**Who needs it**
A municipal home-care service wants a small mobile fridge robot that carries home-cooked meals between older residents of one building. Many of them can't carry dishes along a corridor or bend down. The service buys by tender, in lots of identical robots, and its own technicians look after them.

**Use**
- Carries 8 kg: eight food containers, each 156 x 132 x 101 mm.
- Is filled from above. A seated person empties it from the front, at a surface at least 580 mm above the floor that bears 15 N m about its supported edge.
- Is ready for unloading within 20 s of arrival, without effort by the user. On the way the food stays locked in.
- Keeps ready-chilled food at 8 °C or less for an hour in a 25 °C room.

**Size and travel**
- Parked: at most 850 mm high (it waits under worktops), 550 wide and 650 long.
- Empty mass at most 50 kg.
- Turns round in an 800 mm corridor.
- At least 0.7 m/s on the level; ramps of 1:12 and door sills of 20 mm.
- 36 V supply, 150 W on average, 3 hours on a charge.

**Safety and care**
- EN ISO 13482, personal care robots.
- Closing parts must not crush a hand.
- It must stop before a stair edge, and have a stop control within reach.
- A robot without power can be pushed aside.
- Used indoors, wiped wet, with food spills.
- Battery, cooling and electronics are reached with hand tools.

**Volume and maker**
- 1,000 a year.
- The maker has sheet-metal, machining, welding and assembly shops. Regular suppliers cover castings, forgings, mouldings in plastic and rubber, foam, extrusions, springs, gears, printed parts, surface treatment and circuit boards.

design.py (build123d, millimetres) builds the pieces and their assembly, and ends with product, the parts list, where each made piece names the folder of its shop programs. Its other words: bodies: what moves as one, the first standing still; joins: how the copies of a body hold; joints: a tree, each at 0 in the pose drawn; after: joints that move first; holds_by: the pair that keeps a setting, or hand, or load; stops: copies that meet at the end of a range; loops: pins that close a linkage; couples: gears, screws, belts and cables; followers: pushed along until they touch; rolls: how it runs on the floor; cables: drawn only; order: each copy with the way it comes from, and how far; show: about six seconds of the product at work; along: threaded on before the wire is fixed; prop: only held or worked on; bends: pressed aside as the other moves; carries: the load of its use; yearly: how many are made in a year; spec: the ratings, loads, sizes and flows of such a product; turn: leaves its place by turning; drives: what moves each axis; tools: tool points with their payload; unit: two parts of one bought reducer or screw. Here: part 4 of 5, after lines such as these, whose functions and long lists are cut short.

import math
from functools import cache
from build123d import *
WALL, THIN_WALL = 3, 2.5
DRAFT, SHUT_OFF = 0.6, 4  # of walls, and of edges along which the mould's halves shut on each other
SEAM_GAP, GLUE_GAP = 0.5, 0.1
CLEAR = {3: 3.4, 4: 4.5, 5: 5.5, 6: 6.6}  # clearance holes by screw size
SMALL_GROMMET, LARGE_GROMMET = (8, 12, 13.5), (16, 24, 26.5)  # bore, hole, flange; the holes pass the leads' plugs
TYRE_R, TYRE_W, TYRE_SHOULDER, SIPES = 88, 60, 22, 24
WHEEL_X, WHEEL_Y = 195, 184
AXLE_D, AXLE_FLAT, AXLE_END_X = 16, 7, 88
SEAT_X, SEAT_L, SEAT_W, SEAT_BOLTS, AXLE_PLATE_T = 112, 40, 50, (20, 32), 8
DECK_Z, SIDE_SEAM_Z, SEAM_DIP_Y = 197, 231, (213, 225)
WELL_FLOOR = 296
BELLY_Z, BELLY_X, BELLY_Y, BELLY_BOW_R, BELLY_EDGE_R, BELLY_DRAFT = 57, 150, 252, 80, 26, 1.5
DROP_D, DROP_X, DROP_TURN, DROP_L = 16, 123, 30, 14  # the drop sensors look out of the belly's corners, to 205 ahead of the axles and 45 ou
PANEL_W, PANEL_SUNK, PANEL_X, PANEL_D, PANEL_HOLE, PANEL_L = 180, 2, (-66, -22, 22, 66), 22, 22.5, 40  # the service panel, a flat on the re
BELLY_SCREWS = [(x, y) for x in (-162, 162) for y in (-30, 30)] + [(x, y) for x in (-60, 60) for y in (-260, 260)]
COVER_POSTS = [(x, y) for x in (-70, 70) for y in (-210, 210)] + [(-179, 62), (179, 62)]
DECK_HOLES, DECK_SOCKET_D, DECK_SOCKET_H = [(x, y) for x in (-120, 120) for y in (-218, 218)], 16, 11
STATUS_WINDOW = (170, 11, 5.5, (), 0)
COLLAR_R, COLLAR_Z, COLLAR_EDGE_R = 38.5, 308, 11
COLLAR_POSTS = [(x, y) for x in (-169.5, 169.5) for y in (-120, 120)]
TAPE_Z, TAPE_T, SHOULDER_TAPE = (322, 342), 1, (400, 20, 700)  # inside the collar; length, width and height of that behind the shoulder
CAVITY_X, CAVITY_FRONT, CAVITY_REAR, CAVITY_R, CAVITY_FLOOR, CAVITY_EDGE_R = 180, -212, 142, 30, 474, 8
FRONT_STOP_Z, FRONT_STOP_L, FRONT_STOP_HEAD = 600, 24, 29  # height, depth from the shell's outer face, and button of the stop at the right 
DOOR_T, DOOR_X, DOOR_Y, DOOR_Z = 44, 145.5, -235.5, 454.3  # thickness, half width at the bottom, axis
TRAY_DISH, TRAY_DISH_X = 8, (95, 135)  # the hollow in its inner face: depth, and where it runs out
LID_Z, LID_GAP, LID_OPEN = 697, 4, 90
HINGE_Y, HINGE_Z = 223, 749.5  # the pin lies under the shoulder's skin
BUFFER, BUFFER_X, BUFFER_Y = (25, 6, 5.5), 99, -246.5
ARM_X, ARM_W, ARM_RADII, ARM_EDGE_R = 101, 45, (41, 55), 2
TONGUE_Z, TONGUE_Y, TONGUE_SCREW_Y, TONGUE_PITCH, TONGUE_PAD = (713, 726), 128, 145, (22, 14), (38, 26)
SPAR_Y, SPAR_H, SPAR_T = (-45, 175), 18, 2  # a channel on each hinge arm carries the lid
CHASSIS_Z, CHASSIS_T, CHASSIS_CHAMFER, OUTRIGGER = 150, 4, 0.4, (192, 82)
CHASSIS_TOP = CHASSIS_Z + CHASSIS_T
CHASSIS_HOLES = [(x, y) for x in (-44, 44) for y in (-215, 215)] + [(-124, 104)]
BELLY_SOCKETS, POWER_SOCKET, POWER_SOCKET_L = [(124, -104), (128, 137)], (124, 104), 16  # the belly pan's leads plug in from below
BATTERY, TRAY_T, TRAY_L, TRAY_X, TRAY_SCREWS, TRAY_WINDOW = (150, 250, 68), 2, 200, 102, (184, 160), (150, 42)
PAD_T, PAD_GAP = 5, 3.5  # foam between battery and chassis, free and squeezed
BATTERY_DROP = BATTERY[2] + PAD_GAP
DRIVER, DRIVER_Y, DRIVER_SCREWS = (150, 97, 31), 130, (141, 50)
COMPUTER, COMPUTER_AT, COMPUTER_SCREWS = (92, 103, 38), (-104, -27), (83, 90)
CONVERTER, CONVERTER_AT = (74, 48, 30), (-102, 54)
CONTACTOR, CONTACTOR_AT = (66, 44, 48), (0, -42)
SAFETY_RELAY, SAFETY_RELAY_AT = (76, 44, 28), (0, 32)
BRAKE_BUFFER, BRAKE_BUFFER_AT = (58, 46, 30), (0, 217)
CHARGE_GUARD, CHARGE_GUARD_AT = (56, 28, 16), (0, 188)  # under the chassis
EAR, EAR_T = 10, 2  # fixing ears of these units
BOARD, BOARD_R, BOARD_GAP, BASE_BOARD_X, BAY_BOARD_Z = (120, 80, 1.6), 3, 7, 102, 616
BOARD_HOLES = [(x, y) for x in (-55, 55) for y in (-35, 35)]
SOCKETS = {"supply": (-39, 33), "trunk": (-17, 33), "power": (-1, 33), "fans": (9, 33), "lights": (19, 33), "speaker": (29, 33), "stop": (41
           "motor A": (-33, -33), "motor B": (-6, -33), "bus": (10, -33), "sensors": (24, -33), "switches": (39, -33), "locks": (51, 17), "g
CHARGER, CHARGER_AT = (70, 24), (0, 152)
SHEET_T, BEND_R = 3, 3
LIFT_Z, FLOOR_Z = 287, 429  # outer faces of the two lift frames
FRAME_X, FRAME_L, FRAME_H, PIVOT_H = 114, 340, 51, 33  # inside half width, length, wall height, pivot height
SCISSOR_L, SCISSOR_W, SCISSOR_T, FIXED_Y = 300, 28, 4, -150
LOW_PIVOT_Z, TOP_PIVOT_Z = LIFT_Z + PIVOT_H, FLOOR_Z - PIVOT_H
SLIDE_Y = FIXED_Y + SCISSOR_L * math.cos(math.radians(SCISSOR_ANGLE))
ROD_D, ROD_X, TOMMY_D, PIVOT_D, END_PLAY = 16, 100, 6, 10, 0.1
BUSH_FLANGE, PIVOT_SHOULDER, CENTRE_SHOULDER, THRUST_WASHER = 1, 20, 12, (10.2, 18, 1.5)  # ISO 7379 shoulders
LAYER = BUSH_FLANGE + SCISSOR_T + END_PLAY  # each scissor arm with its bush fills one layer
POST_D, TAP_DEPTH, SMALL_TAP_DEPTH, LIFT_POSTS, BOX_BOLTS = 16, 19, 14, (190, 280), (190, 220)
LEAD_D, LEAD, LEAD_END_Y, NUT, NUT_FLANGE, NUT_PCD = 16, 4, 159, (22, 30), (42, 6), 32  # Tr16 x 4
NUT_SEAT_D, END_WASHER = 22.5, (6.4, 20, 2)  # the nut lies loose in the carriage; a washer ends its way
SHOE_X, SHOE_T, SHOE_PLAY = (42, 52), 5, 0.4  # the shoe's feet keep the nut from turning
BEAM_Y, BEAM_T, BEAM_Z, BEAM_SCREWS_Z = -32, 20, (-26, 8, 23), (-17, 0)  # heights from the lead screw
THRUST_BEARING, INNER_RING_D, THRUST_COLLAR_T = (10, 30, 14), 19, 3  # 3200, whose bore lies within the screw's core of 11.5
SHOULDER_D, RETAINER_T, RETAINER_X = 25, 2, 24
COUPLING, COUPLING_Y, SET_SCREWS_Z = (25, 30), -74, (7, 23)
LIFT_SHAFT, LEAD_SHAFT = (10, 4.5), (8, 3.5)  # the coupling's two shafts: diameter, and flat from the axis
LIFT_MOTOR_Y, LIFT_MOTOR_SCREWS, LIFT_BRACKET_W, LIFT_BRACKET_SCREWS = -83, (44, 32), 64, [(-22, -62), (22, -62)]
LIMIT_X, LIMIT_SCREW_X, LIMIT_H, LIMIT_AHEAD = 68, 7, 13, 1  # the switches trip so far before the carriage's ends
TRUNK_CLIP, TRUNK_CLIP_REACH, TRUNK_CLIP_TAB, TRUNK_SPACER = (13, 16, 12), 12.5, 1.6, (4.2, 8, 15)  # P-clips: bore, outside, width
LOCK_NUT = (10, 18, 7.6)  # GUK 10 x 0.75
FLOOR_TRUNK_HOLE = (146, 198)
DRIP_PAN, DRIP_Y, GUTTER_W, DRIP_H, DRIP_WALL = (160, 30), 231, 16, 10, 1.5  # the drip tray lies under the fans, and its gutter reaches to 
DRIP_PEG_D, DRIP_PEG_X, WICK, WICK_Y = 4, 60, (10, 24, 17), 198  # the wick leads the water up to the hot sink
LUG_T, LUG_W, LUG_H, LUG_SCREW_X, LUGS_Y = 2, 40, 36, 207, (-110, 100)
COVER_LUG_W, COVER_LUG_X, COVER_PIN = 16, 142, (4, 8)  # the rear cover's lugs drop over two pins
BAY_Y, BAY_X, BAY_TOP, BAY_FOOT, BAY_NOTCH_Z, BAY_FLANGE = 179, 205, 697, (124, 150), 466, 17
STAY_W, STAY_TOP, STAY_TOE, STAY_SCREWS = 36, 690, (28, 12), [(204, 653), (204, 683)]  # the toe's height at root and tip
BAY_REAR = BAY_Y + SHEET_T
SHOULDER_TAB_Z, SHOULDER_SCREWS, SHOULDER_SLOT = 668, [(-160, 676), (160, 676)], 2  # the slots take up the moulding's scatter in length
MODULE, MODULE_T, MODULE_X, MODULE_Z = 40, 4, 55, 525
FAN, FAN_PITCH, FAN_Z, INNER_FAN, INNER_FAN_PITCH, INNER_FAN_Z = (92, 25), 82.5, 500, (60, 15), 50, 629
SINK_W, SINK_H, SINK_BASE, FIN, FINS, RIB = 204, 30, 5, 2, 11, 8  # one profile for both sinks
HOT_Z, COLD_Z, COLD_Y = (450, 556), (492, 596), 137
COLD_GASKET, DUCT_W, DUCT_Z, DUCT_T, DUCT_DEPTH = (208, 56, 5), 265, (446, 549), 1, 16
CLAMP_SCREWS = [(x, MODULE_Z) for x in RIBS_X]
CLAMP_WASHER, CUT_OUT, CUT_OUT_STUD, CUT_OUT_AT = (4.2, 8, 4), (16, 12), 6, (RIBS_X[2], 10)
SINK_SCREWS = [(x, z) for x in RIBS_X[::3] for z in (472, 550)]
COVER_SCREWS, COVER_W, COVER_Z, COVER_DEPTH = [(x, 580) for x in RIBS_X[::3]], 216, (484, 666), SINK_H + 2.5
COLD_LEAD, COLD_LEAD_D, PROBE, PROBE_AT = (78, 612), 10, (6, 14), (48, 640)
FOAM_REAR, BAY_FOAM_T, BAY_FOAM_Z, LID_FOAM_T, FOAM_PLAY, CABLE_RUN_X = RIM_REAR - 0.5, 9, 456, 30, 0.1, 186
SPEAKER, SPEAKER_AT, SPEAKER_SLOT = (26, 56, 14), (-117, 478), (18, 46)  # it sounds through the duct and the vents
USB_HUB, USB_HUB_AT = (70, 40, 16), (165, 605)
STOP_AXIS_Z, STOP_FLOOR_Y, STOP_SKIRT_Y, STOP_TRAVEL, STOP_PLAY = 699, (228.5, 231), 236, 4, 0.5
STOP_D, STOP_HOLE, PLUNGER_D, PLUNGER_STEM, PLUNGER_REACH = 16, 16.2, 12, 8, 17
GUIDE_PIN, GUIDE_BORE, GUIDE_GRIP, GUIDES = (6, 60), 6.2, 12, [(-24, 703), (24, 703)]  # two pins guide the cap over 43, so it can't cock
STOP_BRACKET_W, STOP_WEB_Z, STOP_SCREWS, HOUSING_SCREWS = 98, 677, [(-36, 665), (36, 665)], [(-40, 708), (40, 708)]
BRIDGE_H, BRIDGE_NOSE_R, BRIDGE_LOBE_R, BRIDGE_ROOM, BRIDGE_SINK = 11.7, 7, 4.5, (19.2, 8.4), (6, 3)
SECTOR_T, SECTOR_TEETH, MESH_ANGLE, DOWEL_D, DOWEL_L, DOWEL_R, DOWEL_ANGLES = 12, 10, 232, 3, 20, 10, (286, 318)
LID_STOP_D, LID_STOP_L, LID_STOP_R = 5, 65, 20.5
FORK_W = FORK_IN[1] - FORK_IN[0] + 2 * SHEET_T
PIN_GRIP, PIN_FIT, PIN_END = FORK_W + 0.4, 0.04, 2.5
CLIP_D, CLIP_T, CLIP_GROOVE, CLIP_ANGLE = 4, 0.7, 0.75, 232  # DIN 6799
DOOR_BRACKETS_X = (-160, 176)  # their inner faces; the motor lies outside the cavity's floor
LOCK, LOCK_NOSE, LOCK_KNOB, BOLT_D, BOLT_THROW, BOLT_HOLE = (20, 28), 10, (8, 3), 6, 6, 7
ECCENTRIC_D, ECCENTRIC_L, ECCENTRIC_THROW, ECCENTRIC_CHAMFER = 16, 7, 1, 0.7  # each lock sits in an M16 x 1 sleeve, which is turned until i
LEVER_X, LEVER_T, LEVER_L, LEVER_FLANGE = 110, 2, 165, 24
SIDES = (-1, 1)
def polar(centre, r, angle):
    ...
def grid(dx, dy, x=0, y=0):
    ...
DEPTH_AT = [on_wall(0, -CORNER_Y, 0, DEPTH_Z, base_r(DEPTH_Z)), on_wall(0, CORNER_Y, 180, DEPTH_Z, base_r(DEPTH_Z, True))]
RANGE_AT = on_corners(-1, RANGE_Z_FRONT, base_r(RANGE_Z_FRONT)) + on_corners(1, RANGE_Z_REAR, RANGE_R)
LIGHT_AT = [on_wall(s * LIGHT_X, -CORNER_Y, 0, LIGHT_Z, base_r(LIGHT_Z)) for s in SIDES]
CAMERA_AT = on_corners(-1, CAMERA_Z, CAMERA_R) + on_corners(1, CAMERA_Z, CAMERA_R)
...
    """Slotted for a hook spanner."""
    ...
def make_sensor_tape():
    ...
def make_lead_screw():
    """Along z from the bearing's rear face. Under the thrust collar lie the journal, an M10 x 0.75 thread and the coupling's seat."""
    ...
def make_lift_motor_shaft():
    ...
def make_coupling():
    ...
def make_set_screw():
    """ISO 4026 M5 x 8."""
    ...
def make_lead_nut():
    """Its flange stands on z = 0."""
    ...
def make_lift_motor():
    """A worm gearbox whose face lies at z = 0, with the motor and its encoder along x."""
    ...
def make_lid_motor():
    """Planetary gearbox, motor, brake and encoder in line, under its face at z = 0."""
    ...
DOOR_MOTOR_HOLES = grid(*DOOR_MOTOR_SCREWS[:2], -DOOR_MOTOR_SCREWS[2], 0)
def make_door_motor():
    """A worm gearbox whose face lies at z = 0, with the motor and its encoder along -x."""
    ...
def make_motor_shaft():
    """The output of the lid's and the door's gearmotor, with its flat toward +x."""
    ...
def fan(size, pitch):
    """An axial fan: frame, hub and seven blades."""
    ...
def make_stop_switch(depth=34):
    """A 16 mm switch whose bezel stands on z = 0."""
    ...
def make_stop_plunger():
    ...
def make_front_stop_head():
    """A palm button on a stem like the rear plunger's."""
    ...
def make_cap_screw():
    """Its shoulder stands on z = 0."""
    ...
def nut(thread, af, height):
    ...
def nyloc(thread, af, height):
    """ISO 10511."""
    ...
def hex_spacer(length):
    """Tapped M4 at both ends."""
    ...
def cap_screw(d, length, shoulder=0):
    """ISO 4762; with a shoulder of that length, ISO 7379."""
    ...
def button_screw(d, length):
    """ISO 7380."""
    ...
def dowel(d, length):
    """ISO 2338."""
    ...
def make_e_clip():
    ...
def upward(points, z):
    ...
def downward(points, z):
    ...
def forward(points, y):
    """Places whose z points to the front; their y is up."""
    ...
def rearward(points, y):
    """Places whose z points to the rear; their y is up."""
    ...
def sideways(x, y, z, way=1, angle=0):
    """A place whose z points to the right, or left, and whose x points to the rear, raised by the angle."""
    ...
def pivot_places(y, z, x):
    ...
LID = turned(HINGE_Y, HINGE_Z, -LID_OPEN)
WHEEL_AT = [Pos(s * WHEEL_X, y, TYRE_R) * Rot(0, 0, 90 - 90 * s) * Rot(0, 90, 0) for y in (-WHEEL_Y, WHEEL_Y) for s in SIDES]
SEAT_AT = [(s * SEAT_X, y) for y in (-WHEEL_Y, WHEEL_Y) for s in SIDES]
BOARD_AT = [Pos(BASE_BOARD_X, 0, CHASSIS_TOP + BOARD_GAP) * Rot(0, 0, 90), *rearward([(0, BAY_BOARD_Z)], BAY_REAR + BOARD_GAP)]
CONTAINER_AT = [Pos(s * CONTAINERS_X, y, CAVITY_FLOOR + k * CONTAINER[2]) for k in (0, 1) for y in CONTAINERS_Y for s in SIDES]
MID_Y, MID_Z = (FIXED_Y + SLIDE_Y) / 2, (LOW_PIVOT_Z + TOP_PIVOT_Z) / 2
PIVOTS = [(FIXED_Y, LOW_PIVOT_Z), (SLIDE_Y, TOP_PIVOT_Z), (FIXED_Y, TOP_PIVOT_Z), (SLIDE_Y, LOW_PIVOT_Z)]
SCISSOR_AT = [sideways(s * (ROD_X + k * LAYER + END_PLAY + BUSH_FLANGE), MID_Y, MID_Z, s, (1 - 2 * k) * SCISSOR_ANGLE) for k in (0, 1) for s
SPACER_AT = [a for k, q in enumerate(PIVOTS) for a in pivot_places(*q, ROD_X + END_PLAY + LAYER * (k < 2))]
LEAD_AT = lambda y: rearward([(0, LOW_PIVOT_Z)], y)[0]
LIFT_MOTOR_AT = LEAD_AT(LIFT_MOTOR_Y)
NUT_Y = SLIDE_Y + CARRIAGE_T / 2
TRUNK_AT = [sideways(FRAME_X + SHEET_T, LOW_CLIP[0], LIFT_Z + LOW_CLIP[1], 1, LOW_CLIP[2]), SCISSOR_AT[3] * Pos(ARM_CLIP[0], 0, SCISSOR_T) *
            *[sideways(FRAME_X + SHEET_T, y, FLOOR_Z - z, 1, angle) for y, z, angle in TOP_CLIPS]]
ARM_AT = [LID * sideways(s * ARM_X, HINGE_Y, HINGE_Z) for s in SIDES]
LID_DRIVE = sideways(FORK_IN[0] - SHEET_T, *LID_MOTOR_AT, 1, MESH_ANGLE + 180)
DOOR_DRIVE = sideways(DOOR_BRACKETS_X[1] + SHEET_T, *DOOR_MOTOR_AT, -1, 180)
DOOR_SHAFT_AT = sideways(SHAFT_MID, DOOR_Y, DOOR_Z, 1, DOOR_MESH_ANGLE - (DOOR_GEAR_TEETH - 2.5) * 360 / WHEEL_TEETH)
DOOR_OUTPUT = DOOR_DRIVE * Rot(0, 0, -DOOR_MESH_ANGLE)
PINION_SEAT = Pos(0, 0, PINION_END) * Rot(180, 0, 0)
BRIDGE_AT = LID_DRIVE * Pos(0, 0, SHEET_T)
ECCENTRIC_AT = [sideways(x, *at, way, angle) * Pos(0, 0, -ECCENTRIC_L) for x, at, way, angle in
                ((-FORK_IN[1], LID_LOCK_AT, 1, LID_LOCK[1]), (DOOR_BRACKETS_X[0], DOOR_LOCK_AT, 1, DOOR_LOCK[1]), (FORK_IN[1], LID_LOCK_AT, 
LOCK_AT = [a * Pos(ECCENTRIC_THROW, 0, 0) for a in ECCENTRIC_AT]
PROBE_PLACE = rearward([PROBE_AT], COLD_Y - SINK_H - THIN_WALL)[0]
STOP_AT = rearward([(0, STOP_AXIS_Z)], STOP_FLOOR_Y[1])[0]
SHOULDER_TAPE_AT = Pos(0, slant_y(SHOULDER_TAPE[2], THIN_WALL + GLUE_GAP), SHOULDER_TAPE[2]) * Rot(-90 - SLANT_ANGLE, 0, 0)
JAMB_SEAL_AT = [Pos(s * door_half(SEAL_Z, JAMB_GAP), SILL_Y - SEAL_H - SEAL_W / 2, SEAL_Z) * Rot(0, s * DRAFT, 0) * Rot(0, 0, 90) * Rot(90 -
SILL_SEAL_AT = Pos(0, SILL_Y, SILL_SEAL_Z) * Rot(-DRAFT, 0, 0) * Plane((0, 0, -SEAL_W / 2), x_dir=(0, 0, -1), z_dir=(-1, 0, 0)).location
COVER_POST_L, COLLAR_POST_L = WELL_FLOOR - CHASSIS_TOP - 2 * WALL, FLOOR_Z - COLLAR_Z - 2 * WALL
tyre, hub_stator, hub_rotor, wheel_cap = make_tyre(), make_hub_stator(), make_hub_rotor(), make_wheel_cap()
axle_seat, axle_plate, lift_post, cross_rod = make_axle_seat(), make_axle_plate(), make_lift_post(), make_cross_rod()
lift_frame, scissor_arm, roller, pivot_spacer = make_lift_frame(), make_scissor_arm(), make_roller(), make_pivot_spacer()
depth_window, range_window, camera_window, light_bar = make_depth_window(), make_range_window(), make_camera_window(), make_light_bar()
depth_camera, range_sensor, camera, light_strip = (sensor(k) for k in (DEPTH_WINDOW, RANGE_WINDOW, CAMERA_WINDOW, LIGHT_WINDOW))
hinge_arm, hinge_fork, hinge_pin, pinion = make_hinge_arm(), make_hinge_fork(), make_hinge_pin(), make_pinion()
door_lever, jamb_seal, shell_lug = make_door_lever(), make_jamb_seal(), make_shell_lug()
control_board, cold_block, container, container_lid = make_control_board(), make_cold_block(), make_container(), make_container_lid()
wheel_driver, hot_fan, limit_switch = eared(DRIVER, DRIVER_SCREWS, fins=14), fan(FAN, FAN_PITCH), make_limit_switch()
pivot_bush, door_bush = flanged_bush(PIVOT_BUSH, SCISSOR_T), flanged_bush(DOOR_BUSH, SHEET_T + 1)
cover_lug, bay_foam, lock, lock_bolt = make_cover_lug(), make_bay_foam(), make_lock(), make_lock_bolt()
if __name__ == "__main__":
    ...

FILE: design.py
    trunk_clip, hinge_stay, lock_sleeve, lid_spar = make_trunk_clip(), make_hinge_stay(), make_lock_sleeve(), make_lid_spar()
    assembly = Compound(children=[
        Pos(0, 0, CHASSIS_Z) * make_chassis(),  # Chassis-1
        *[a * axle_seat for a in upward(SEAT_AT, TYRE_R)],  # Axle seat
        *[a * axle_plate for a in upward(SEAT_AT, TYRE_R - AXLE_FLAT - AXLE_PLATE_T)],  # Axle plate
        *[a * button_screw(6, 16) for a in upward(SEAT_BOLT_AT, CHASSIS_TOP)],  # Seat screw
        *[a * button_screw(6, 20) for a in downward(SEAT_BOLT_AT, TYRE_R - AXLE_FLAT - AXLE_PLATE_T)],  # Axle bolt
        *[a * hub_stator for a in WHEEL_AT],  # Hub stator
        *[a * hub_rotor for a in WHEEL_AT],  # Hub rotor
        *[a * tyre for a in WHEEL_AT],  # Tyre
        *[a * Pos(0, 0, TYRE_W / 2 + 0.2) * wheel_cap for a in WHEEL_AT],  # Wheel cap
        Pos(0, 0, CHASSIS_Z - PAD_T) * make_battery_pad(),  # Battery pad-1
        Pos(0, 0, CHASSIS_Z - BATTERY_DROP) * case(BATTERY, 6),  # Battery-1
        Pos(0, 0, CHASSIS_Z) * make_battery_tray(),  # Battery tray-1
        *[a * button_screw(4, 6) for a in downward(grid(*TRAY_SCREWS), CHASSIS_Z - TRAY_T)],  # Tray screw
        *[Pos(0, s * DRIVER_Y, CHASSIS_TOP) * wheel_driver for s in SIDES],  # Wheel driver
        Pos(*COMPUTER_AT, CHASSIS_TOP) * eared(COMPUTER, COMPUTER_SCREWS, CLEAR[3], 9),  # Computer-1
        Pos(*CONVERTER_AT, CHASSIS_TOP) * eared(CONVERTER, fins=6),  # Converter-1
        Pos(*CONTACTOR_AT, CHASSIS_TOP) * eared(CONTACTOR),  # Contactor-1
        Pos(*SAFETY_RELAY_AT, CHASSIS_TOP) * eared(SAFETY_RELAY),  # Safety relay-1
        Pos(*BRAKE_BUFFER_AT, CHASSIS_TOP) * eared(BRAKE_BUFFER),  # Brake buffer-1
        downward([CHARGE_GUARD_AT], CHASSIS_Z)[0] * eared(CHARGE_GUARD),  # Charge guard-1
        *[a * button_screw(4, 6) for a in upward(UNIT_SCREW_AT, CHASSIS_TOP + EAR_T) + downward(CHARGE_SCREW_AT, CHASSIS_Z - EAR_T)],  # Unit screw
        *[a * button_screw(3, 6) for a in upward(COMPUTER_SCREW_AT, CHASSIS_TOP + EAR_T)],  # Computer screw
        *[a * control_board for a in BOARD_AT],  # Control board
        *[a * Pos(*q, -BOARD_GAP) * ring(3.2, 6, BOARD_GAP) for a in BOARD_AT for q in BOARD_HOLES],  # Board spacer
        *[a * Pos(*q, BOARD[2]) * button_screw(3, 12) for a in BOARD_AT for q in BOARD_HOLES],  # Board screw
        Pos() * make_belly_pan(),  # Belly pan-1
        *[a * button_screw(4, 8) for a in downward(BELLY_SCREWS, CHASSIS_Z - WALL)],  # Belly screw
        Pos(*CHARGER_AT, BELLY_Z) * make_charging_block(),  # Charging block-1
        PANEL_AT[0] * panel_part(PANEL_D, PANEL_L, (14, 14, 7)),  # Charge socket-1
        PANEL_AT[1] * panel_part(PANEL_D, PANEL_L, (2, 10, 0)),  # Brake release-1
        PANEL_AT[2] * panel_part(PANEL_D, PANEL_L, (2, 10, 0)),  # Main switch-1
        PANEL_AT[3] * panel_part(PANEL_D, PANEL_L, (16, 2, 0)),  # Main fuse-1
        Pos(*POWER_SOCKET, CHASSIS_Z) * panel_part(PANEL_D, POWER_SOCKET_L),  # Power socket-1
        *[a * nut(PANEL_D, 26, 4) for a in [*(a * Pos(0, 0, THIN_WALL) for a in PANEL_AT), Pos(*POWER_SOCKET, CHASSIS_TOP)]],  # Panel nut
        *[a * panel_part(DECK_SOCKET_D, DECK_SOCKET_H - 2) for a in upward(BELLY_SOCKETS, CHASSIS_Z)],  # Belly socket
        *[a * nut(DECK_SOCKET_D, 19, 4) for a in upward(BELLY_SOCKETS, CHASSIS_TOP)],  # Belly nut
        *[a * panel_part(DROP_D - GLUE_GAP, DROP_L, (10, 5, 2.5)) for a in DROP_AT],  # Drop sensor
        Pos() * make_skirt(),  # Skirt-1
        *[a * panel_part(DECK_SOCKET_D, DECK_SOCKET_H - 2) for a in downward(DECK_HOLES, DECK_Z)],  # Deck socket
        *[a * nut(DECK_SOCKET_D, 19, 4) for a in downward(DECK_HOLES, DECK_Z - WALL)],  # Deck nut
        Pos() * make_base_shell(),  # Base shell-1
        Pos() * make_base_rear_cover(),  # Base rear cover-1
        *[a * hex_spacer(COVER_POST_L) for a in upward(COVER_POSTS, CHASSIS_TOP + WALL)],  # Cover spacer
        *[a * button_screw(4, 16) for a in downward(COVER_POSTS, CHASSIS_Z)],  # Skirt screw
        *[a * button_screw(4, 12) for a in upward(COVER_POSTS, WELL_FLOOR)],  # Well screw
        *[a * depth_window for a in DEPTH_AT],  # Depth window
        *[a * depth_camera for a in DEPTH_AT],  # Depth camera
        *[a * range_window for a in RANGE_AT],  # Range window
        *[a * range_sensor for a in RANGE_AT],  # Range sensor
        *[a * light_bar for a in LIGHT_AT],  # Light bar
        *[a * light_strip for a in LIGHT_AT],  # Light strip
        *[a * lift_post for a in upward(grid(*LIFT_POSTS), CHASSIS_TOP)],  # Lift post
        *[a * button_screw(6, 16) for a in upward(grid(*LIFT_POSTS), LIFT_Z + SHEET_T) + downward(grid(*LIFT_POSTS), CHASSIS_Z)],  # Post screw
        Pos(0, 0, LIFT_Z) * lift_frame,  # Lift frame-1
        Pos(0, 0, FLOOR_Z) * Rot(0, 180, 0) * lift_frame,  # Lift frame-2
        *[a * scissor_arm for a in SCISSOR_AT],  # Scissor arm
        *[a * Pos(k * SCISSOR_L / 2, 0, 0) * pivot_bush for a in SCISSOR_AT for k in (-1, 0, 1)],  # Pivot bush
        *[sideways(-ROD_X, *q) * cross_rod for q in (*PIVOTS[:3], (MID_Y, MID_Z))],  # Cross rod
        *[a * pivot_spacer for a in SPACER_AT],  # Pivot spacer
        *[a * roller for q in PIVOTS for a in pivot_places(*q, ROD_X + 2 * LAYER + END_PLAY)],  # Roller
        *[a * cap_screw(8, 13, PIVOT_SHOULDER) for q in PIVOTS for a in pivot_places(*q, ROD_X + PIVOT_SHOULDER)],  # Pivot screw
        *[a * cap_screw(8, 13, CENTRE_SHOULDER) for a in pivot_places(MID_Y, MID_Z, ROD_X + CENTRE_SHOULDER)],  # Centre screw
        *[a * ring(*THRUST_WASHER) for a in pivot_places(MID_Y, MID_Z, ROD_X + 2 * LAYER + END_PLAY)],  # Thrust washer
        LEAD_AT(SLIDE_Y) * make_carriage(),  # Carriage-1
        LEAD_AT(NUT_Y) * make_lead_nut(),  # Lead nut-1
        LEAD_AT(NUT_Y + NUT_FLANGE[1]) * make_nut_shoe(),  # Nut shoe-1
        *[LEAD_AT(NUT_Y) * a * button_screw(5, 10) for a in upward(NUT_SCREW_AT, NUT_FLANGE[1] + SHOE_T)],  # Nut screw
        LEAD_AT(LEAD_END_Y) * ring(*END_WASHER),  # End washer-1
        LEAD_AT(LEAD_END_Y + END_WASHER[2]) * button_screw(6, 12),  # End screw-1
        LEAD_AT(BEAM_Y + THRUST_BEARING[2]) * make_lead_screw(),  # Lead screw-1
        LEAD_AT(BEAM_Y + THRUST_BEARING[2]) * ring(THRUST_BEARING[0], INNER_RING_D - 1, THRUST_COLLAR_T),  # Thrust collar-1
        forward([(0, LOW_PIVOT_Z)], BEAM_Y)[0] * make_thrust_beam(),  # Thrust beam-1
        *[a * cap_screw(6, 16) for z in BEAM_SCREWS_Z for a in pivot_places(BEAM_MID, LOW_PIVOT_Z + z, FRAME_X + SHEET_T)],  # Beam screw
        LEAD_AT(BEAM_Y) * ring(INNER_RING_D + 0.1, *THRUST_BEARING[1:]),  # Thrust outer ring-1
        LEAD_AT(BEAM_Y) * ring(THRUST_BEARING[0], INNER_RING_D, THRUST_BEARING[2]),  # Thrust inner ring-1
        LEAD_AT(BEAM_Y - RETAINER_T) * make_bearing_retainer(),  # Bearing retainer-1
        *[a * button_screw(4, 10) for a in forward([(s * RETAINER_X, LOW_PIVOT_Z) for s in SIDES], BEAM_Y - RETAINER_T)],  # Retainer screw
        LEAD_AT(BEAM_Y - LOCK_NUT[2]) * make_lock_nut(),  # Lock nut-1
        LEAD_AT(COUPLING_Y) * make_coupling(),  # Coupling-1
        *[Pos(0, COUPLING_Y + z, LOW_PIVOT_Z + flat + 8) * make_set_screw() for z, (_, flat) in zip(SET_SCREWS_Z, (LIFT_SHAFT, LEAD_SHAFT))],  # Set screw
        LIFT_MOTOR_AT * make_lift_motor(),  # Lift motor-1
        LIFT_MOTOR_AT * make_lift_motor_shaft(),  # Lift motor shaft-1
        Pos(0, LIFT_MOTOR_Y, LIFT_Z + SHEET_T) * make_lift_motor_bracket(),  # Lift motor bracket-1
        *[LIFT_MOTOR_AT * a * button_screw(5, 10) for a in upward(grid(*LIFT_MOTOR_SCREWS), SHEET_T)],  # Lift motor screw
        *[a * button_screw(5, 10) for a in upward(LIFT_BRACKET_SCREWS, LIFT_Z + 2 * SHEET_T)],  # Bracket screw
        *[a * clinch_nut(5) for a in downward(LIFT_BRACKET_SCREWS, LIFT_Z)],  # Bracket nut
        *[Pos(LIMIT_X, y, LIFT_Z + SHEET_T) * limit_switch for y in LIMIT_Y],  # Limit switch
        *[a * button_screw(3, 16) for a in upward(LIMIT_SCREW_AT, LIFT_Z + SHEET_T + LIMIT_H)],  # Limit screw
        *[a * ring(*TRUNK_SPACER) for a in TRUNK_AT],  # Trunk spacer
        *[a * Pos(0, 0, TRUNK_SPACER[2]) * trunk_clip for a in TRUNK_AT],  # Trunk clip
        *[a * Pos(0, 0, TRUNK_SPACER[2] + TRUNK_CLIP_TAB) * button_screw(4, 20) for a in TRUNK_AT],  # Trunk screw
        Pos(0, 0, FLOOR_Z) * make_floor_frame(),  # Floor frame-1
        *[a * button_screw(6, 12) for a in upward(grid(*BOX_BOLTS), FLOOR_TOP)],  # Box bolt
        *[a * clinch_nut(6) for a in downward(grid(*BOX_BOLTS), FLOOR_Z - SHEET_T)],  # Box nut
        *[a * clinch_nut(4) for a in downward(FLOOR_NUT_AT, FLOOR_Z)],  # Floor nut
        *[a * grommet(LARGE_GROMMET, CHASSIS_T) for a in upward(CHASSIS_HOLES, CHASSIS_Z)],  # Chassis grommet
        Pos(*FLOOR_TRUNK_HOLE, FLOOR_Z) * grommet(LARGE_GROMMET),  # Trunk grommet-1
        forward([COLD_LEAD], BAY_REAR)[0] * grommet(SMALL_GROMMET),  # Small grommet-1
        Pos(0, 0, FLOOR_TOP) * make_drip_tray(),  # Drip tray-1
        Pos(0, WICK_Y, FLOOR_TOP + DRIP_WALL) * case(WICK, 0),  # Wick-1
        Pos() * make_box_band(),  # Box band-1
        Pos() * make_collar(),  # Collar-1
        Pos() * make_sensor_tape(),  # Sensor tape-1
        Pos() * make_lift_sleeve(),  # Lift sleeve-1
        *[a * hex_spacer(COLLAR_POST_L) for a in upward(COLLAR_POSTS, COLLAR_Z + WALL)],  # Collar spacer
        *[a * button_screw(4, 16) for a in upward(COLLAR_POSTS, FLOOR_TOP)],  # Band screw
        *[a * button_screw(4, 12) for a in downward(COLLAR_POSTS, COLLAR_Z)],  # Collar screw

        Pos() * make_box_shell(),  # Box shell-1
        Pos() * make_left_box_shell(),  # Left box shell-1
        Pos() * make_box_rear_cover(),  # Box rear cover-1
        *[a * Rot(0, 0, 90) * cover_lug for a in upward(COVER_PIN_AT, FLOOR_TOP)],  # Cover lug
        *[a * dowel(*COVER_PIN) for a in upward(COVER_PIN_AT, FLOOR_Z)],  # Cover pin
        *[Pos(x, y, FLOOR_TOP) * Rot(0, 0, 180 * (x < 0)) * shell_lug for x, y in LUG_SCREW_AT],  # Shell lug
        *[a * button_screw(4, 8) for a in upward(LUG_SCREW_AT, FLOOR_TOP + LUG_T)],  # Lug screw
        *[a * camera_window for a in CAMERA_AT],  # Camera window
        *[a * camera for a in CAMERA_AT],  # Camera
        Pos() * make_bay_wall(),  # Bay wall-1
        *[a * button_screw(4, 10) for a in upward(FOOT_SCREW_AT, FLOOR_TOP + SHEET_T)],  # Foot screw
        Pos(0, BAY_REAR, 0) * make_hot_sink(),  # Hot sink-1
        Pos(0, BAY_REAR, HOT_Z[1]) * Pos(*CUT_OUT_AT) * make_cut_out(),  # Cut-out-1
        *[a * button_screw(4, 10) for a in forward(SINK_SCREWS, BAY_Y)],  # Sink screw
        *[a * hot_fan for a in rearward([(s * MODULE_X, FAN_Z) for s in SIDES], BAY_REAR + SINK_H)],  # Hot fan
        rearward([(0, 0)], BAY_REAR + SINK_H + FAN[1])[0] * make_fan_duct(),  # Fan duct-1
        *[a * cap_screw(4, 35) for a in rearward(FAN_SCREW_AT, BAY_REAR + SINK_H + FAN[1] + DUCT_T)],  # Fan screw
        rearward([(0, MODULE_Z)], COLD_Y)[0] * make_cold_gasket(),  # Cold gasket-1
        *[a * case((MODULE, MODULE, MODULE_T), 0) for a in forward([(s * MODULE_X, MODULE_Z) for s in SIDES], BAY_REAR)],  # Cooling module
        *[a * cold_block for a in rearward([(s * MODULE_X, MODULE_Z) for s in SIDES], COLD_Y)],  # Cold block
        Pos(0, COLD_Y, 0) * Rot(0, 0, 180) * make_cold_sink(),  # Cold sink-1
        *[a * ring(*CLAMP_WASHER) for a in forward(CLAMP_SCREWS, COLD_Y - SINK_H)],  # Clamp washer
        *[a * cap_screw(4, 90) for a in forward(CLAMP_SCREWS, COLD_Y - SINK_H - CLAMP_WASHER[2])],  # Clamp screw
        forward([(0, 0)], COLD_Y - SINK_H + COVER_DEPTH)[0] * make_cooler_cover(),  # Cooler cover-1
        rearward([(0, INNER_FAN_Z)], COLD_Y - SINK_H)[0] * fan(INNER_FAN, INNER_FAN_PITCH),  # Inner fan-1
        PROBE_PLACE * panel_part(*PROBE),  # Air probe-1
        *[a * button_screw(4, 10) for a in forward(COVER_SCREWS, COLD_Y - SINK_H - THIN_WALL)],  # Cover screw
        *[a * button_screw(4, 25) for a in forward(INNER_FAN_SCREW_AT, COLD_Y - SINK_H - THIN_WALL)],  # Inner fan screw
        *[a * nyloc(4, 7, 3.2) for a in rearward(INNER_FAN_SCREW_AT, COLD_Y - SINK_H + INNER_FAN[1])],  # Inner fan nut
        forward([SPEAKER_AT], BAY_REAR + SINK_H + FAN[1])[0] * case(SPEAKER),  # Speaker-1
        rearward([USB_HUB_AT], BAY_REAR)[0] * Rot(0, 0, 90) * eared(USB_HUB, d=CLEAR[3]),  # USB hub-1
        *[a * button_screw(3, 6) for a in rearward(BAY_UNIT_SCREW_AT, BAY_REAR + EAR_T)],  # Bay screw
        Pos() * make_stop_bracket(),  # Stop bracket-1
        *[a * clinch_nut(4) for a in forward(HOUSING_SCREWS, STOP_FLOOR_Y[0] - LUG_T)],  # Housing nut
        Pos() * make_stop_housing(),  # Stop housing-1
        *[a * button_screw(4, 8) for a in rearward(HOUSING_SCREWS, STOP_FLOOR_Y[1])],  # Housing screw
        STOP_AT * make_stop_switch(),  # Stop switch-1
        STOP_AT * make_stop_plunger(),  # Stop plunger-1
        FRONT_STOP_AT * make_stop_switch(FRONT_STOP_L),  # Front stop-1
        FRONT_STOP_AT * make_front_stop_head(),  # Front stop head-1
        forward([(0, STOP_AXIS_Z)], STOP_FLOOR_Y[0])[0] * nut(STOP_D, 19, 4),  # Stop nut-1
        Pos() * make_stop_cap(),  # Stop cap-1
        STOP_AT * Pos(0, 0, PLUNGER_REACH) * make_cap_screw(),  # Cap screw-1
        *[a * dowel(*GUIDE_PIN) for a in forward(GUIDES, GUIDE_Y)],  # Guide pin
        Pos() * make_shoulder_panel(),  # Shoulder panel-1
        SHOULDER_TAPE_AT * case((*SHOULDER_TAPE[:2], TAPE_T), 0),  # Shoulder tape-1
        *[a * button_screw(3, 6) for a in forward(SHOULDER_SCREWS, BAY_Y - THIN_WALL)],  # Shoulder panel screw
        *[forward([(0, 0)], BAY_Y - k * BAY_FOAM_T)[0] * bay_foam for k in (0, 1)],  # Bay foam
        Pos() * make_box_foam(),  # Box foam-1
        Pos() * make_liner(),  # Liner-1
        *[a * jamb_seal for a in JAMB_SEAL_AT],  # Jamb seal
        SILL_SEAL_AT * make_sill_seal(),  # Sill seal-1
        *[Pos(s * FORK_X, 0, 0) * hinge_fork for s in SIDES],  # Hinge fork
        *[a * button_screw(4, 8) for a in rearward(FORK_SCREW_AT, BAY_REAR + SHEET_T)],  # Fork screw
        *[a * clinch_nut(4) for a in forward(FORK_SCREW_AT, BAY_Y)],  # Fork nut
        *[sideways(s * STAY_X, 0, 0) * hinge_stay for s in SIDES],  # Hinge stay
        *[sideways(s * (STAY_X + SHEET_T / 2), *q, s) * button_screw(6, 8) for s in SIDES for q in STAY_SCREWS],  # Stay screw
        *[sideways(s * FORK_X, HINGE_Y, HINGE_Z) * hinge_pin for s in SIDES],  # Hinge pin
        *[a * ring(LID_STOP_D - 2, LID_STOP_D, LID_STOP_L) for a in pivot_places(*lid_stop_at(), FORK_X - FORK_W / 2)],  # Lid stop pin
        *[sideways(s * FORK_X + k * PIN_GRIP / 2, HINGE_Y, HINGE_Z, k, CLIP_ANGLE) * make_e_clip() for s in SIDES for k in SIDES],  # Hinge clip
        sideways(ARM_W / 2 - ARM_X + 0.2, HINGE_Y, HINGE_Z) * ring(5.2, 9, SECTOR_T),  # Hinge spacer-1
        LID_DRIVE * make_lid_motor(),  # Lid motor-1
        LID_DRIVE * make_motor_shaft(),  # Lid motor shaft-1
        LID_DRIVE * PINION_SEAT * pinion,  # Pinion-1
        BRIDGE_AT * make_pinion_bridge(),  # Pinion bridge-1
        *[BRIDGE_AT * a * cap_screw(3, 16) for a in upward(BRIDGE_SCREW_AT, BRIDGE_H - BRIDGE_SINK[1])],  # Lid motor screw
        *[a * lock_sleeve for a in ECCENTRIC_AT],  # Lock sleeve
        *[a * Pos(0, 0, ECCENTRIC_L - SHEET_T - 3) * nut(ECCENTRIC_D, 19, 3) for a in ECCENTRIC_AT],  # Sleeve nut
        *[a * lock for a in LOCK_AT],  # Lock
        *[a * Pos(0, 0, out) * lock_bolt for a, out in zip(LOCK_AT, (0, BOLT_THROW, 0))],  # Lock bolt
        *[a * hinge_arm for a in ARM_AT],  # Hinge arm
        ARM_AT[1] * Pos(0, 0, -ARM_W / 2 - SECTOR_T) * Rot(0, 0, SECTOR_TURN) * make_lid_sector(),  # Lid sector-1
        *[ARM_AT[1] * a * dowel(DOWEL_D, DOWEL_L) for a in upward(DOWEL_AT, -ARM_W / 2 - SECTOR_T)],  # Sector dowel
        LID * make_lid_panel(),  # Lid panel-1
        LID * make_lid_foam(),  # Lid foam-1
        LID * make_lid_shell(),  # Lid shell-1
        LID * make_lid_gasket(),  # Lid gasket-1
        *[LID * Pos(s * ARM_X, 0, TONGUE_Z[1]) * lid_spar for s in SIDES],  # Lid spar
        *[LID * a * clinch_nut(5) for a in upward(TONGUE_SCREWS, TONGUE_Z[1] + SPAR_T)],  # Spar nut
        *[LID * a * button_screw(5, 20) for a in downward(TONGUE_SCREWS, TONGUE_Z[0])],  # Lid screw
        *[LID * Pos(s * BUFFER_X, BUFFER_Y, LID_Z) * make_lid_buffer() for s in SIDES],  # Lid buffer
        LID * STATUS_AT * make_status_bar(),  # Status bar-1
        LID * STATUS_AT * sensor(STATUS_WINDOW),  # Status strip-1
        Pos() * make_door_skin(),  # Door skin-1
        Pos() * make_door_liner(),  # Door liner-1
        Pos() * make_door_cap(),  # Door cap-1
        forward([(0, 0)], DOOR_Y + DOOR_T / 2 - TRAY_DISH - THIN_WALL - FOAM_PLAY)[0] * make_door_foam(),  # Door foam-1
        DOOR_SHAFT_AT * make_door_shaft(),  # Door shaft-1
        *[Pos(s * LEVER_X, DOOR_Y, DOOR_Z) * Rot(-DRAFT, 0, 0) * door_lever for s in SIDES],  # Door lever
        DOOR_SHAFT_AT * Pos(0, 0, DOOR_GEAR_X) * make_door_gear(),  # Door gear-1
        sideways(SHAFT_MID - SHAFT_SHOULDER, DOOR_Y, DOOR_Z) * make_door_stop(),  # Door stop-1
        sideways(DOOR_BRACKETS_X[0], *DOOR_STUD_AT) * make_door_stud(),  # Door stud-1
        sideways(DOOR_BRACKETS_X[0] - SHEET_T, *DOOR_STUD_AT, -1) * nyloc(6, 10, 5.2),  # Door stud nut-1
        Pos(DOOR_BRACKETS_X[0], 0, 0) * make_door_stop_bracket(),  # Door stop bracket-1
        Pos(DOOR_BRACKETS_X[1], 0, 0) * make_door_motor_bracket(),  # Door motor bracket-1
        *[sideways(x, DOOR_Y, DOOR_Z, s) * door_bush for s, x in zip(SIDES, DOOR_BRACKETS_X)],  # Door bush
        DOOR_DRIVE * make_door_motor(),  # Door motor-1
        DOOR_OUTPUT * make_motor_shaft(),  # Door motor shaft-1
        DOOR_OUTPUT * PINION_SEAT * pinion,  # Pinion-2
        *[DOOR_DRIVE * a * button_screw(3, 8) for a in upward(DOOR_MOTOR_HOLES, SHEET_T)],  # Door motor screw
        *[a * container for a in CONTAINER_AT],  # Container
        *[a * container_lid for a in CONTAINER_AT],  # Container lid
    ])


# ---------------------------------------------------------------- product
def copies(name, first, last=None):
    """Copies 1 to first of a piece, or first to last."""
    return [f"{name}-{k}" for k in (range(first, last + 1) if last else range(1, first + 1))]


def one(*names):
    return [f"{name}-1" for name in names]


def made(material, finish, *names, **more):
    return {name: {"folder": name.lower().replace(" ", "_"), "material": material, "finish": finish, **more} for name in names}


def bought(what, material, finish, grams, threads=()):
    return {"bought": what, "material": material, "finish": finish, "grams": grams, **({"threads": list(threads)} if threads else {})}


def thread(d, z0, z1, at=(0, 0), male=False, pitch=None):
    return {"male": male, "d": d, "pitch": pitch or {3: 0.5, 4: 0.7, 5: 0.8, 8: 1.25}[d], "from": [*at, z0], "to": [*at, z1]}


def sleeve_thread(x, at):
    """The thread for a lock's sleeve in an upright sheet, which begins at x."""
    return {"male": False, "d": ECCENTRIC_D, "pitch": 1, "from": [x, *at], "to": [x + SHEET_T, *at]}


def spacer(length):
    return bought(f"hex spacer M4 x {length}, tapped at both ends", "aluminium 6061-T6", "aluminium", round(0.15 * length), [thread(4, 0, 12), thread(4, length, length - 12)])


def shoulder_screw(length):
    return bought(f"shoulder screw ISO 7379 10 x {length:.0f}, M8", "alloy steel 42CrMo4", "blackened steel", round(14 + 0.6 * length), [thread(8, -length, -length - 13, male=True)])


def put(pieces, way, travel):
    return {"put": pieces if isinstance(pieces, list) else [pieces], "from": list(way), "travel": round(travel, 1)}


def group(name, *steps):
    first, *rest = steps
    return {"group": name, "steps": [{"put": first if isinstance(first, list) else [first]}, *rest]}


def from_both_sides(left, right, travel):
    return [put(left, LEFT, travel), put(right, RIGHT, travel)]


def along(place, way=1):
    return [round(way * c, 4) for c in Plane(place).z_dir]


def pin_stack(k):
    """A pivot's screw takes its roller and, on the inner arms, its spacer before it goes in."""
    way = RIGHT if k % 2 else LEFT
    return group(f"pin {k}", f"Pivot screw-{k}", *[put(f"{name}-{k}", way, 35) for name in ["Roller", "Pivot spacer"][:1 + (k < 5)]])


def glazed(window, module, places, first=1):
    """Windows go into their cover from inside, and then the modules into the windows."""
    return [put(f"{name}-{k}", along(a, -1), 14) for k, a in enumerate(places, first) for name in (window, module)]


def cable(d, *runs, finish="black rubber"):
    """A cable through runs of points, each led by the name of its body. It heads for a point's neighbours, unless three more numbers give its way there."""
    points = [(body, Vector(tuple(q)[:3]), tuple(q)[3:]) for body, *run in runs for q in run]
    ways = [(b[1] - a[1]).normalized() for a, b in zip(points, points[1:])]
    ways = [ways[0], *((u + v).normalized() for u, v in zip(ways, ways[1:])), ways[-1]]
    return {"d": d, "finish": finish, "through": [[body, [round(c, 1) for c in q], [round(c, 2) for c in held or way]] for (body, q, held), way in zip(points, ways)]}


def coil(at, heading, toward, r, pitch=6, eighths=8):
    """A service loop: it leaves a point along heading, curls toward one side, and advances by pitch in a turn."""
    place = Plane(Vector(at) + Vector(toward) * r, x_dir=-Vector(toward), z_dir=Vector(heading).cross(Vector(toward))).location
    return [point(place, *polar((0, 0), r, 45 * k), pitch * k / 8) for k in range(eighths + 1)]


def point(place, *q):
    return tuple((place * Pos(*q)).position)


def plug(board, socket, rise=22, pin=0):
    """The end of a lead that comes down on a socket of a control board, or on a pin so far from its middle."""
    x, y = SOCKETS[socket]
    return [point(BOARD_AT[board], x + pin, y, BOARD[2] + z) for z in (rise, 0)]


def cores(apart, *runs, ends=((), ())):
    """A red and a black core that lie side by side along the runs."""
    beside = lambda s: [(body, *(Vector(q) + Vector(apart) * (0.7 * s) for q in run)) for body, *run in runs]
    return [cable(1.3, *beside(s), (runs[-1][0], *end), finish=colour) for s, colour, end in zip(SIDES, CORES, ends)]


def pair(board, socket, apart, *runs):
    """Two such cores that end on the two pins of a socket."""
    return cores(apart, *runs, ends=[plug(board, socket, pin=1.25 * s) for s in SIDES])


def module_lead(x):
    """The way from a cooling module's upper edge to the top of the hot sink."""
    y = BAY_Y + SHEET_T / 2
    return [(x, y, MODULE_Z + MODULE / 2), (x, y, HOT_Z[1]), (x, y + 9, HOT_Z[1] + 9)]


def wheel_lead(s, e):
    y, hole = e * WHEEL_Y, (s * CHASSIS_HOLES[3][0], e * CHASSIS_HOLES[3][1])
    return cable(6, ("base", (s * (AXLE_END_X + 12), y, TYRE_R), (s * 76, y, TYRE_R), (s * 46, e * 192, 98), (*hole, 135), (*hole, 152), (hole[0], e * 198, 173), (hole[0], e * 178.5, 173)))


def through_deck(s, e, k):
    """The ways to a socket in the skirt's deck from above, and on from it to the middle of the chassis."""
    x, y = s * (DECK_HOLES[-1][0] + 4 * k), e * DECK_HOLES[-1][1]
    return [(x, y, 209), (x, y, DECK_Z + 2)], [(x, y, DECK_Z + 2 - DECK_SOCKET_H), (x, e * 215, 180), (x, e * 196, 177), (x, e * 110, 177)]


def behind_panel(k, x=0):
    """The end of a lead on a part of the service panel."""
    return [point(PANEL_AT[k], x, 0, PANEL_L + z) for z in (14, 0)]


def trunk(aside, out):
    """The runs of a cable from the base to the box, so far from the middle of the trunk. It is clipped beside the scissors' two fixed pivots and at their centre,
    which keep their distances, so that its two free bows only bend: to 30 at the tightest, in lengths of 150 and 170."""
    def clip(k, way):
        place = TRUNK_AT[k] * Pos(0, TRUNK_CLIP_REACH + way * aside, TRUNK_SPACER[2] + TRUNK_CLIP[1] / 2 + out)
        return (*place.position, *Plane(place).x_dir * way)
    x, (u, v) = clip(0, 1)[0], FLOOR_TRUNK_HOLE
    turn = lambda y, z, angle: (x, *polar((y, z), aside, angle + 90), 0, *polar((0, 0), 1, angle))
    return [("base", (x - 22, -104, 220), turn(-150, 258, 90), clip(0, -1)), ("outer arms", clip(1, -1)),
            ("box", clip(2, 1), turn(-162, 395, 90), turn(-139, 418, 0), clip(3, 1), clip(4, 1), (u - 1 + out, v - 1 - aside, FLOOR_Z), (u + out, v + 3 - aside, 456))]


def to_belly_socket(e, k):
    """The end of a lead from the belly pan: a loop beside the battery, and up to the front (-1) or rear (1) socket in the chassis."""
    (x, y), r = BELLY_SOCKETS[e > 0], 28
    return [*coil((x + 3 * k - 4 * e, y - e * r, 126), (0, -e, 0), DOWN, r, 5, 6), (x + 2 * k, y, 126), (x + 2 * k, y, CHASSIS_Z - 2)]


def from_belly_socket(e, k):
    x, y = BELLY_SOCKETS[e > 0]
    return [(x + 2 * k, y, CHASSIS_Z + DECK_SOCKET_H - 2), (x + 2 * k, y - e * 2, 174), (x + 2 * k - 6, y - e * 16, 190)]


def over_chassis(s, e):
    return [(120, e * 75, 192)] if s > 0 else [(-105, e * 92, 200), (-40, e * 66, 212), (60, e * 20, 212)]


def bay_run(s):
    """The way under the foam from a front corner of the box into the service bay."""
    return [(s * CABLE_RUN_X, -110, 439), (s * CABLE_RUN_X, 160, 439), (s * CABLE_RUN_X, 186, 441), (s * 178, 204, 470), (s * 168, 208, 540)]


def corner_run(s):
    """The way down a front corner of the box, and on into the service bay."""
    return [point(CAMERA_AT[s > 0], 0, -150, -14), (s * 203, -225, 492), (s * 209, -217, 470), (s * 212, -204, 448), (s * 208, -180, 440), (s * 204, -150, 438), (s * 190, -134, 437), *bay_run(s)]


def cold_way(aside):
    """The way from the cavity through its rear wall into the service bay."""
    return [(COLD_LEAD[0] + aside, y, COLD_LEAD[1]) for y in (CAVITY_REAR - 4, CAVITY_REAR + 8, BAY_REAR, BAY_REAR + 10)]


def past_stay(s, z):
    """The way behind a hinge stay, toward the middle of the service bay."""
    return [(s * (STAY_X + 14), BAY_REAR + STAY_W + 7, z - 4), (s * (STAY_X - 20), BAY_REAR + STAY_W + 9, z)]


def hub_port(u, v):
    """The end of a lead on the USB hub's face."""
    return [(USB_HUB_AT[0] + u, BAY_REAR + USB_HUB[2] + rise, USB_HUB_AT[1] + v) for rise in (24, 0)]


UP, DOWN, LEFT, RIGHT, FRONT, REAR = (0, 0, 1), (0, 0, -1), (-1, 0, 0), (1, 0, 0), (0, -1, 0), (0, 1, 0)
CREAM, BEIGE, ZINC, ALU = "#ece8e0 plastic", "#cfc3a5 plastic", "zinc steel", "aluminium"
CORES = ("red plastic", "black rubber")
CORNERS = [(e, s) for e in SIDES for s in SIDES]
WHEELS = ["front left wheel", "front right wheel", "rear left wheel", "rear right wheel"]
BOLTS = ["lid bolt", "door bolt", "right lid bolt"]
HUB_MOTOR = "geared hub motor wheel 7 inch with solid tyre, 36 V 150 W, 5:1, 7 N m, with encoder and spring-applied brake"
LIFT_MOTOR = "worm gear motor 24 V 90 W, 15:1, 160 rpm, 3.5 N m, with encoder"
LID_GEARMOTOR = "planetary gear motor 32 mm, 24 V 10 W, 300:1, 10 rpm, 4 N m, with brake, output encoder, and a slip clutch of 5 N m lifting and 0.5 N m lowering"
DOOR_GEARMOTOR = "worm gear motor 24 V 6 W, 12 rpm, 1.8 N m, self-locking, with slip clutch 3 N m and output encoder"
LEAD_SET = "lead screw Tr16 x 4 with machined end and bronze flange nut"
THRUST = "double-row angular contact ball bearing 3200-2RS"
STOP_UNIT = "emergency stop switch 16 mm, 24 V, latching, turn to release, three normally closed contacts with positive opening, head tapped M3"
FRONT_STOP_UNIT = "short emergency stop switch 16 mm, 24 deep, 24 V, latching, turn to release, three normally closed contacts with positive opening, red 29 mm head"
LOCK_UNIT = "solenoid bolt lock 24 V 5 W, with a built-in economiser that pulls with 25 W for 0.1 s, 6 N at full stroke, M10 x 1 nose, hardened bolt 6 x 6, sprung shut, with position contact and a release knob that latches out"
GUARD_TAPE = "self-adhesive capacitive safety sensor tape 20 x 1, 5 V, self-testing, two outputs that are high while it is clear"
SIGNAL_SOCKET = bought("keyed bulkhead socket M16 x 1, 12 poles", "PA6", "black plastic", 4, [thread(DECK_SOCKET_D, 0, DECK_SOCKET_H - 2, male=True, pitch=1)])
SOCKET_NUT = bought("panel nut M16 x 1", "PA6", "black plastic", 0.5, [thread(DECK_SOCKET_D, 0, 4, pitch=1)])
PANEL_THREAD = thread(PANEL_D, 0, 12, male=True, pitch=1)
UNIT_SCREWS, FOOT_SCREWS = len(UNIT_SCREW_AT), len(FOOT_SCREW_AT)
# Every screw that goes into a tapped hole or a clinch nut has a nylon locking patch
SCREWS = {
    "ISO4762 M6x16": ["Beam screw"], "ISO4762 M4x35": ["Fan screw"], "ISO4762 M4x90": ["Clamp screw"], "ISO4762 M3x16": ["Lid motor screw"],
    "ISO7380 M6x20": ["Axle bolt"], "ISO7380 M6x16": ["Seat screw", "Post screw"], "ISO7380 M6x12": ["Box bolt", "End screw"], "ISO7380 M6x8": ["Stay screw"],
    "ISO7380 M5x20": ["Lid screw"], "ISO7380 M5x10": ["Lift motor screw", "Bracket screw", "Nut screw"], "ISO7380 M4x25": ["Inner fan screw"], "ISO7380 M4x20": ["Trunk screw"],
    "ISO7380 M4x16": ["Skirt screw", "Band screw"], "ISO7380 M4x12": ["Well screw", "Collar screw"],
    "ISO7380 M4x10": ["Retainer screw", "Sink screw", "Cover screw", "Foot screw"], "ISO7380 M4x8": ["Belly screw", "Lug screw", "Fork screw", "Housing screw"],
    "ISO7380 M4x6": ["Unit screw", "Tray screw"], "ISO7380 M3x16": ["Limit screw"], "ISO7380 M3x12": ["Board screw"], "ISO7380 M3x8": ["Door motor screw"],
    "ISO7380 M3x6": ["Computer screw", "Bay screw", "Shoulder panel screw"],
    "CLINCH M6": ["Box nut"], "CLINCH M5": ["Bracket nut", "Spar nut"], "CLINCH M4": ["Floor nut", "Fork nut", "Housing nut"], "ISO7040 M6": ["Door stud nut"], "ISO10511 M4": ["Inner fan nut"],
    "ISO4026 M5x8": ["Set screw"], "DIN6799 4": ["Hinge clip"], "ISO2338 3x20": ["Sector dowel"], "ISO2338 4x8": ["Cover pin"], "ISO2338 6x60": ["Guide pin"],
}
CLIP_PIECES = ("Trunk spacer", "Trunk clip", "Trunk screw")
BOX_PIECES = [
    *one("Floor frame", "Box band", "Collar", "Sensor tape", "Box shell", "Left box shell", "Box rear cover", "Bay wall", "Hot sink", "Cut-out", "Fan duct", "Cold sink", "Cold gasket",
         "Cooler cover", "Inner fan", "Speaker", "USB hub", "Stop bracket", "Stop housing", "Stop switch", "Stop nut", "Front stop", "Shoulder panel", "Shoulder tape", "Box foam", "Liner", "Sill seal",
         "Hinge spacer", "Lid motor", "Pinion bridge", "Door motor", "Door motor bracket", "Door stop bracket", "Door stud", "Door stud nut",
         "Trunk grommet", "Small grommet", "Drip tray", "Wick", "Air probe"),
    *[c for name in ("Hot fan", "Cooling module", "Cold block", "Cover screw", "Shoulder panel screw", "Jamb seal", "Hinge fork", "Hinge pin", "Lid stop pin",
                     "Lid motor screw", "Door bush", "Cover lug", "Cover pin", "Housing nut", "Housing screw", "Bay foam", "Hinge stay") for c in copies(name, 2)],
    *[c for name in ("Lock", "Lock sleeve", "Sleeve nut") for c in copies(name, 3)],
    *[c for name in ("Box bolt", "Box nut", "Hinge clip", "Collar spacer", "Band screw", "Collar screw", "Shell lug", "Lug screw", "Camera window", "Camera", "Sink screw", "Clamp screw",
                     "Clamp washer", "Inner fan screw", "Inner fan nut", "Door motor screw", "Stay screw") for c in copies(name, 4)],
    *[c for name in ("Fan screw", "Fork screw", "Fork nut", "Container", "Container lid") for c in copies(name, 8)],
    *copies("Foot screw", FOOT_SCREWS), *copies("Floor nut", len(FLOOR_NUT_AT)), *copies("Bay screw", len(BAY_UNIT_SCREW_AT)),
    *[c for name in CLIP_PIECES for c in copies(name, 3, 5)], "Control board-2", *copies("Board spacer", 5, 8), *copies("Board screw", 5, 8), "Lift frame-2", "Cross rod-3",
]
pivot = lambda k: [c for name in ("Pivot spacer", "Roller", "Pivot screw") for c in copies(name, 2 * k - 1, 2 * k)]
pinned = lambda k: from_both_sides(f"@pin {2 * k - 1}", f"@pin {2 * k}", 35)
spaced = lambda k: from_both_sides(f"Pivot spacer-{2 * k - 1}", f"Pivot spacer-{2 * k}", 8)
clipped = lambda *ks: [put([f"{name}-{k}" for k in ks], RIGHT, 25) for name in CLIP_PIECES]
locked = lambda k, way: [put(f"Lock sleeve-{k}", way, 10), put(f"Sleeve nut-{k}", way, 10), put([f"Lock-{k}", f"Lock bolt-{k}"], way, 16)]
slanted = lambda angle: [0, *(round(c, 3) for c in polar((0, 0), 1, angle))]
lid_arc = lambda r, angle, x: point(LID, x, *polar((HINGE_Y, HINGE_Z), r, angle))

product = {
    "name": "Fridge delivery robot",
    "yearly": 1000,
    "pieces": {
        **made("PP", CREAM, "Skirt"),
        **made("PP", BEIGE, "Lift sleeve"),
        **made("HIPS", BEIGE, "Liner"),

        **made("ASA", CREAM, "Base shell", "Base rear cover", "Wheel cap", "Box band", "Box shell", "Left box shell", "Box rear cover", "Lid shell", "Door skin"),
        **made("ASA", "#f2c200 plastic", "Stop housing"),
        **made("ABS", BEIGE, "Collar", "Shoulder panel", "Lid panel", "Door liner", "Door cap", "Cooler cover"),
        **made("ABS", "#6b6458 plastic", "Belly pan", "Drip tray"),
        **made("acetal (POM)", "white plastic", "Nut shoe"),
        **made("PA6", "#c1121c plastic", "Stop cap"),
        **made("PC", "#101012 plastic", "Depth window", "Range window", "Camera window"),
        **made("PC", "#ffffff plastic", "Light bar", "Status bar"),
        **made("rubber EPDM", "#d8dae8 plastic", "Lid gasket", "Jamb seal", "Sill seal"),  # the door's seals have a slip coat
        **made("foam", "#e6dcaa plastic", "Box foam", "Lid foam", "Door foam"),  # rigid polyurethane
        **made("foam", "#8c8c8c plastic", "Battery pad", "Bay foam", "Cold gasket"),  # soft EPDM sponge
        **made("aluminium 5052-H32", ALU, "Chassis", "Battery tray", "Lift frame", "Lift motor bracket", "Floor frame", "Bay wall", "Hinge stay", "Lid spar", "Fan duct"),
        **made("aluminium 5052-H32", ALU, "Hinge fork", threads=[sleeve_thread(x, LID_LOCK_AT) for x in (-FORK_W / 2, FORK_W / 2 - SHEET_T)]),
        **made("aluminium 6063-T6", ALU, "Axle seat", "Hot sink", "Cold sink"),
        **made("aluminium 6061-T6", ALU, "Lift post", "Scissor arm", "Cross rod", "Pivot spacer", "Carriage", "Thrust beam", "Cold block"),
        **made("aluminium 6061-T6", "#cfc3a5 paint", "Hinge arm"),
        **made("mild steel S235", ZINC, "Bearing retainer", "Shell lug", "Cover lug", "Door motor bracket"),
        **made("mild steel S235", ZINC, "Door stop bracket", threads=[sleeve_thread(-SHEET_T, DOOR_LOCK_AT)]),
        **made("structural steel S355", ZINC, "Axle plate", "Stop bracket"),
        **made("phosphor bronze", "bronze", "Roller", "Pinion bridge"),
        **made("alloy steel 42CrMo4", "blackened steel", "Pinion", "Door gear", "Lid sector"),  # bought quenched and tempered
        **made("stainless steel 304", "stainless steel", "Hinge pin", "Door shaft", "Door lever", "Door stop"),
        **made("stainless steel 303", "stainless steel", "Lock sleeve", threads=[thread(ECCENTRIC_D, 0, ECCENTRIC_L, male=True, pitch=1)]),
        **made("FR4", "green plastic", "Control board"),
        **{name: {"bought": size} for size, names in SCREWS.items() for name in names},
        "Hub stator": bought(HUB_MOTOR, "steel C45", "steel", 1250),
        "Hub rotor": bought(HUB_MOTOR, "aluminium A380", "#cfc3a5 paint", 750),
        "Tyre": bought(HUB_MOTOR, "rubber", "black rubber", 650),
        "Battery": bought("lithium-ion battery pack 36 V 14 Ah with protection board and thermistor", "ABS", "#27457a plastic", 3000),
        "Wheel driver": bought("dual brushless wheel driver 36 V, 2 x 15 A, CAN, with brake outputs", "aluminium 6063-T6", "#2a2a2a paint", 410),
        "Computer": bought("fanless navigation computer 24 V 15 W with inertial sensor and radio", "aluminium 6063-T6", "#3a3a3a paint", 350),
        "Converter": bought("DC converter 36 V to 24 V, 10 A", "aluminium 6063-T6", ALU, 220),
        "Contactor": bought("DC contactor 48 V 50 A, coil 24 V", "PBT-GF30", "black plastic", 150),
        "Safety relay": bought("two-channel safety relay 24 V, force-guided contacts, latching, with monitored manual reset", "PBT-GF30", "#e0b020 plastic", 90),
        "Charge guard": bought("charge input module 42 V 5 A with 7.5 A fuse and a blocking diode for each of two inlets", "PBT-GF30", "black plastic", 25),
        "Main fuse": bought("panel fuse holder 22 mm with 30 A fuse", "PBT-GF30", "black plastic", 30, [PANEL_THREAD]),
        "Main switch": bought("key switch 22 mm, 48 V 30 A, with a sprung reset position", "PA6", "black plastic", 40, [PANEL_THREAD]),
        "Brake release": bought("key switch 22 mm, 48 V 3 A, spring return, two poles", "PA6", "black plastic", 35, [PANEL_THREAD]),
        "Brake buffer": bought("timed buffer supply with its own protected cells 8 Wh, charged from 24 V, two outputs 24 V with 2 A fuses, 60 s, trigger and inhibit inputs", "ABS", "black plastic", 110),
        "Power socket": bought("keyed bulkhead socket M22 x 1, 48 V 40 A, touch-proof", "PA6", "black plastic", 14, [PANEL_THREAD]),
        "Charge socket": bought("charge socket 22 mm, 42 V 5 A, with sealing flap", "PA6", "black plastic", 20, [PANEL_THREAD]),
        "Panel nut": bought("panel nut M22 x 1", "PA6", "black plastic", 1, [thread(PANEL_D, 0, 4, pitch=1)]),
        "Charging block": bought("sprung charging contact block 42 V 5 A, two poles", "PA6", "black plastic", 45),
        "Drop sensor": bought("multi-zone time-of-flight drop sensor, 45 degree field, 5 V 0.2 W, CAN", "ABS", "black plastic", 5),
        "Deck socket": SIGNAL_SOCKET, "Belly socket": SIGNAL_SOCKET,
        "Deck nut": SOCKET_NUT, "Belly nut": SOCKET_NUT,
        "USB hub": bought("USB hub, four ports, 5 V", "ABS", "black plastic", 30),
        "Depth camera": bought("stereo depth camera module, USB 5 V 2 W", "ABS", "#23252b plastic", 45),
        "Range sensor": bought("solid-state lidar module 5 V 0.5 W, CAN", "ABS", "#23252b plastic", 14),
        "Camera": bought("face recognition camera module, USB 5 V 0.8 W, with microphone", "ABS", "#23252b plastic", 9),
        "Light strip": bought("LED bar 24 V 0.5 W", "PC", "white plastic", 5),
        "Status strip": bought("LED bar 24 V 1 W", "PC", "white plastic", 9),
        "Board spacer": bought("nylon spacer 3.2 x 6 x 7", "PA6", "white plastic", 0.2),
        "Cover spacer": spacer(COVER_POST_L),
        "Collar spacer": spacer(COLLAR_POST_L),
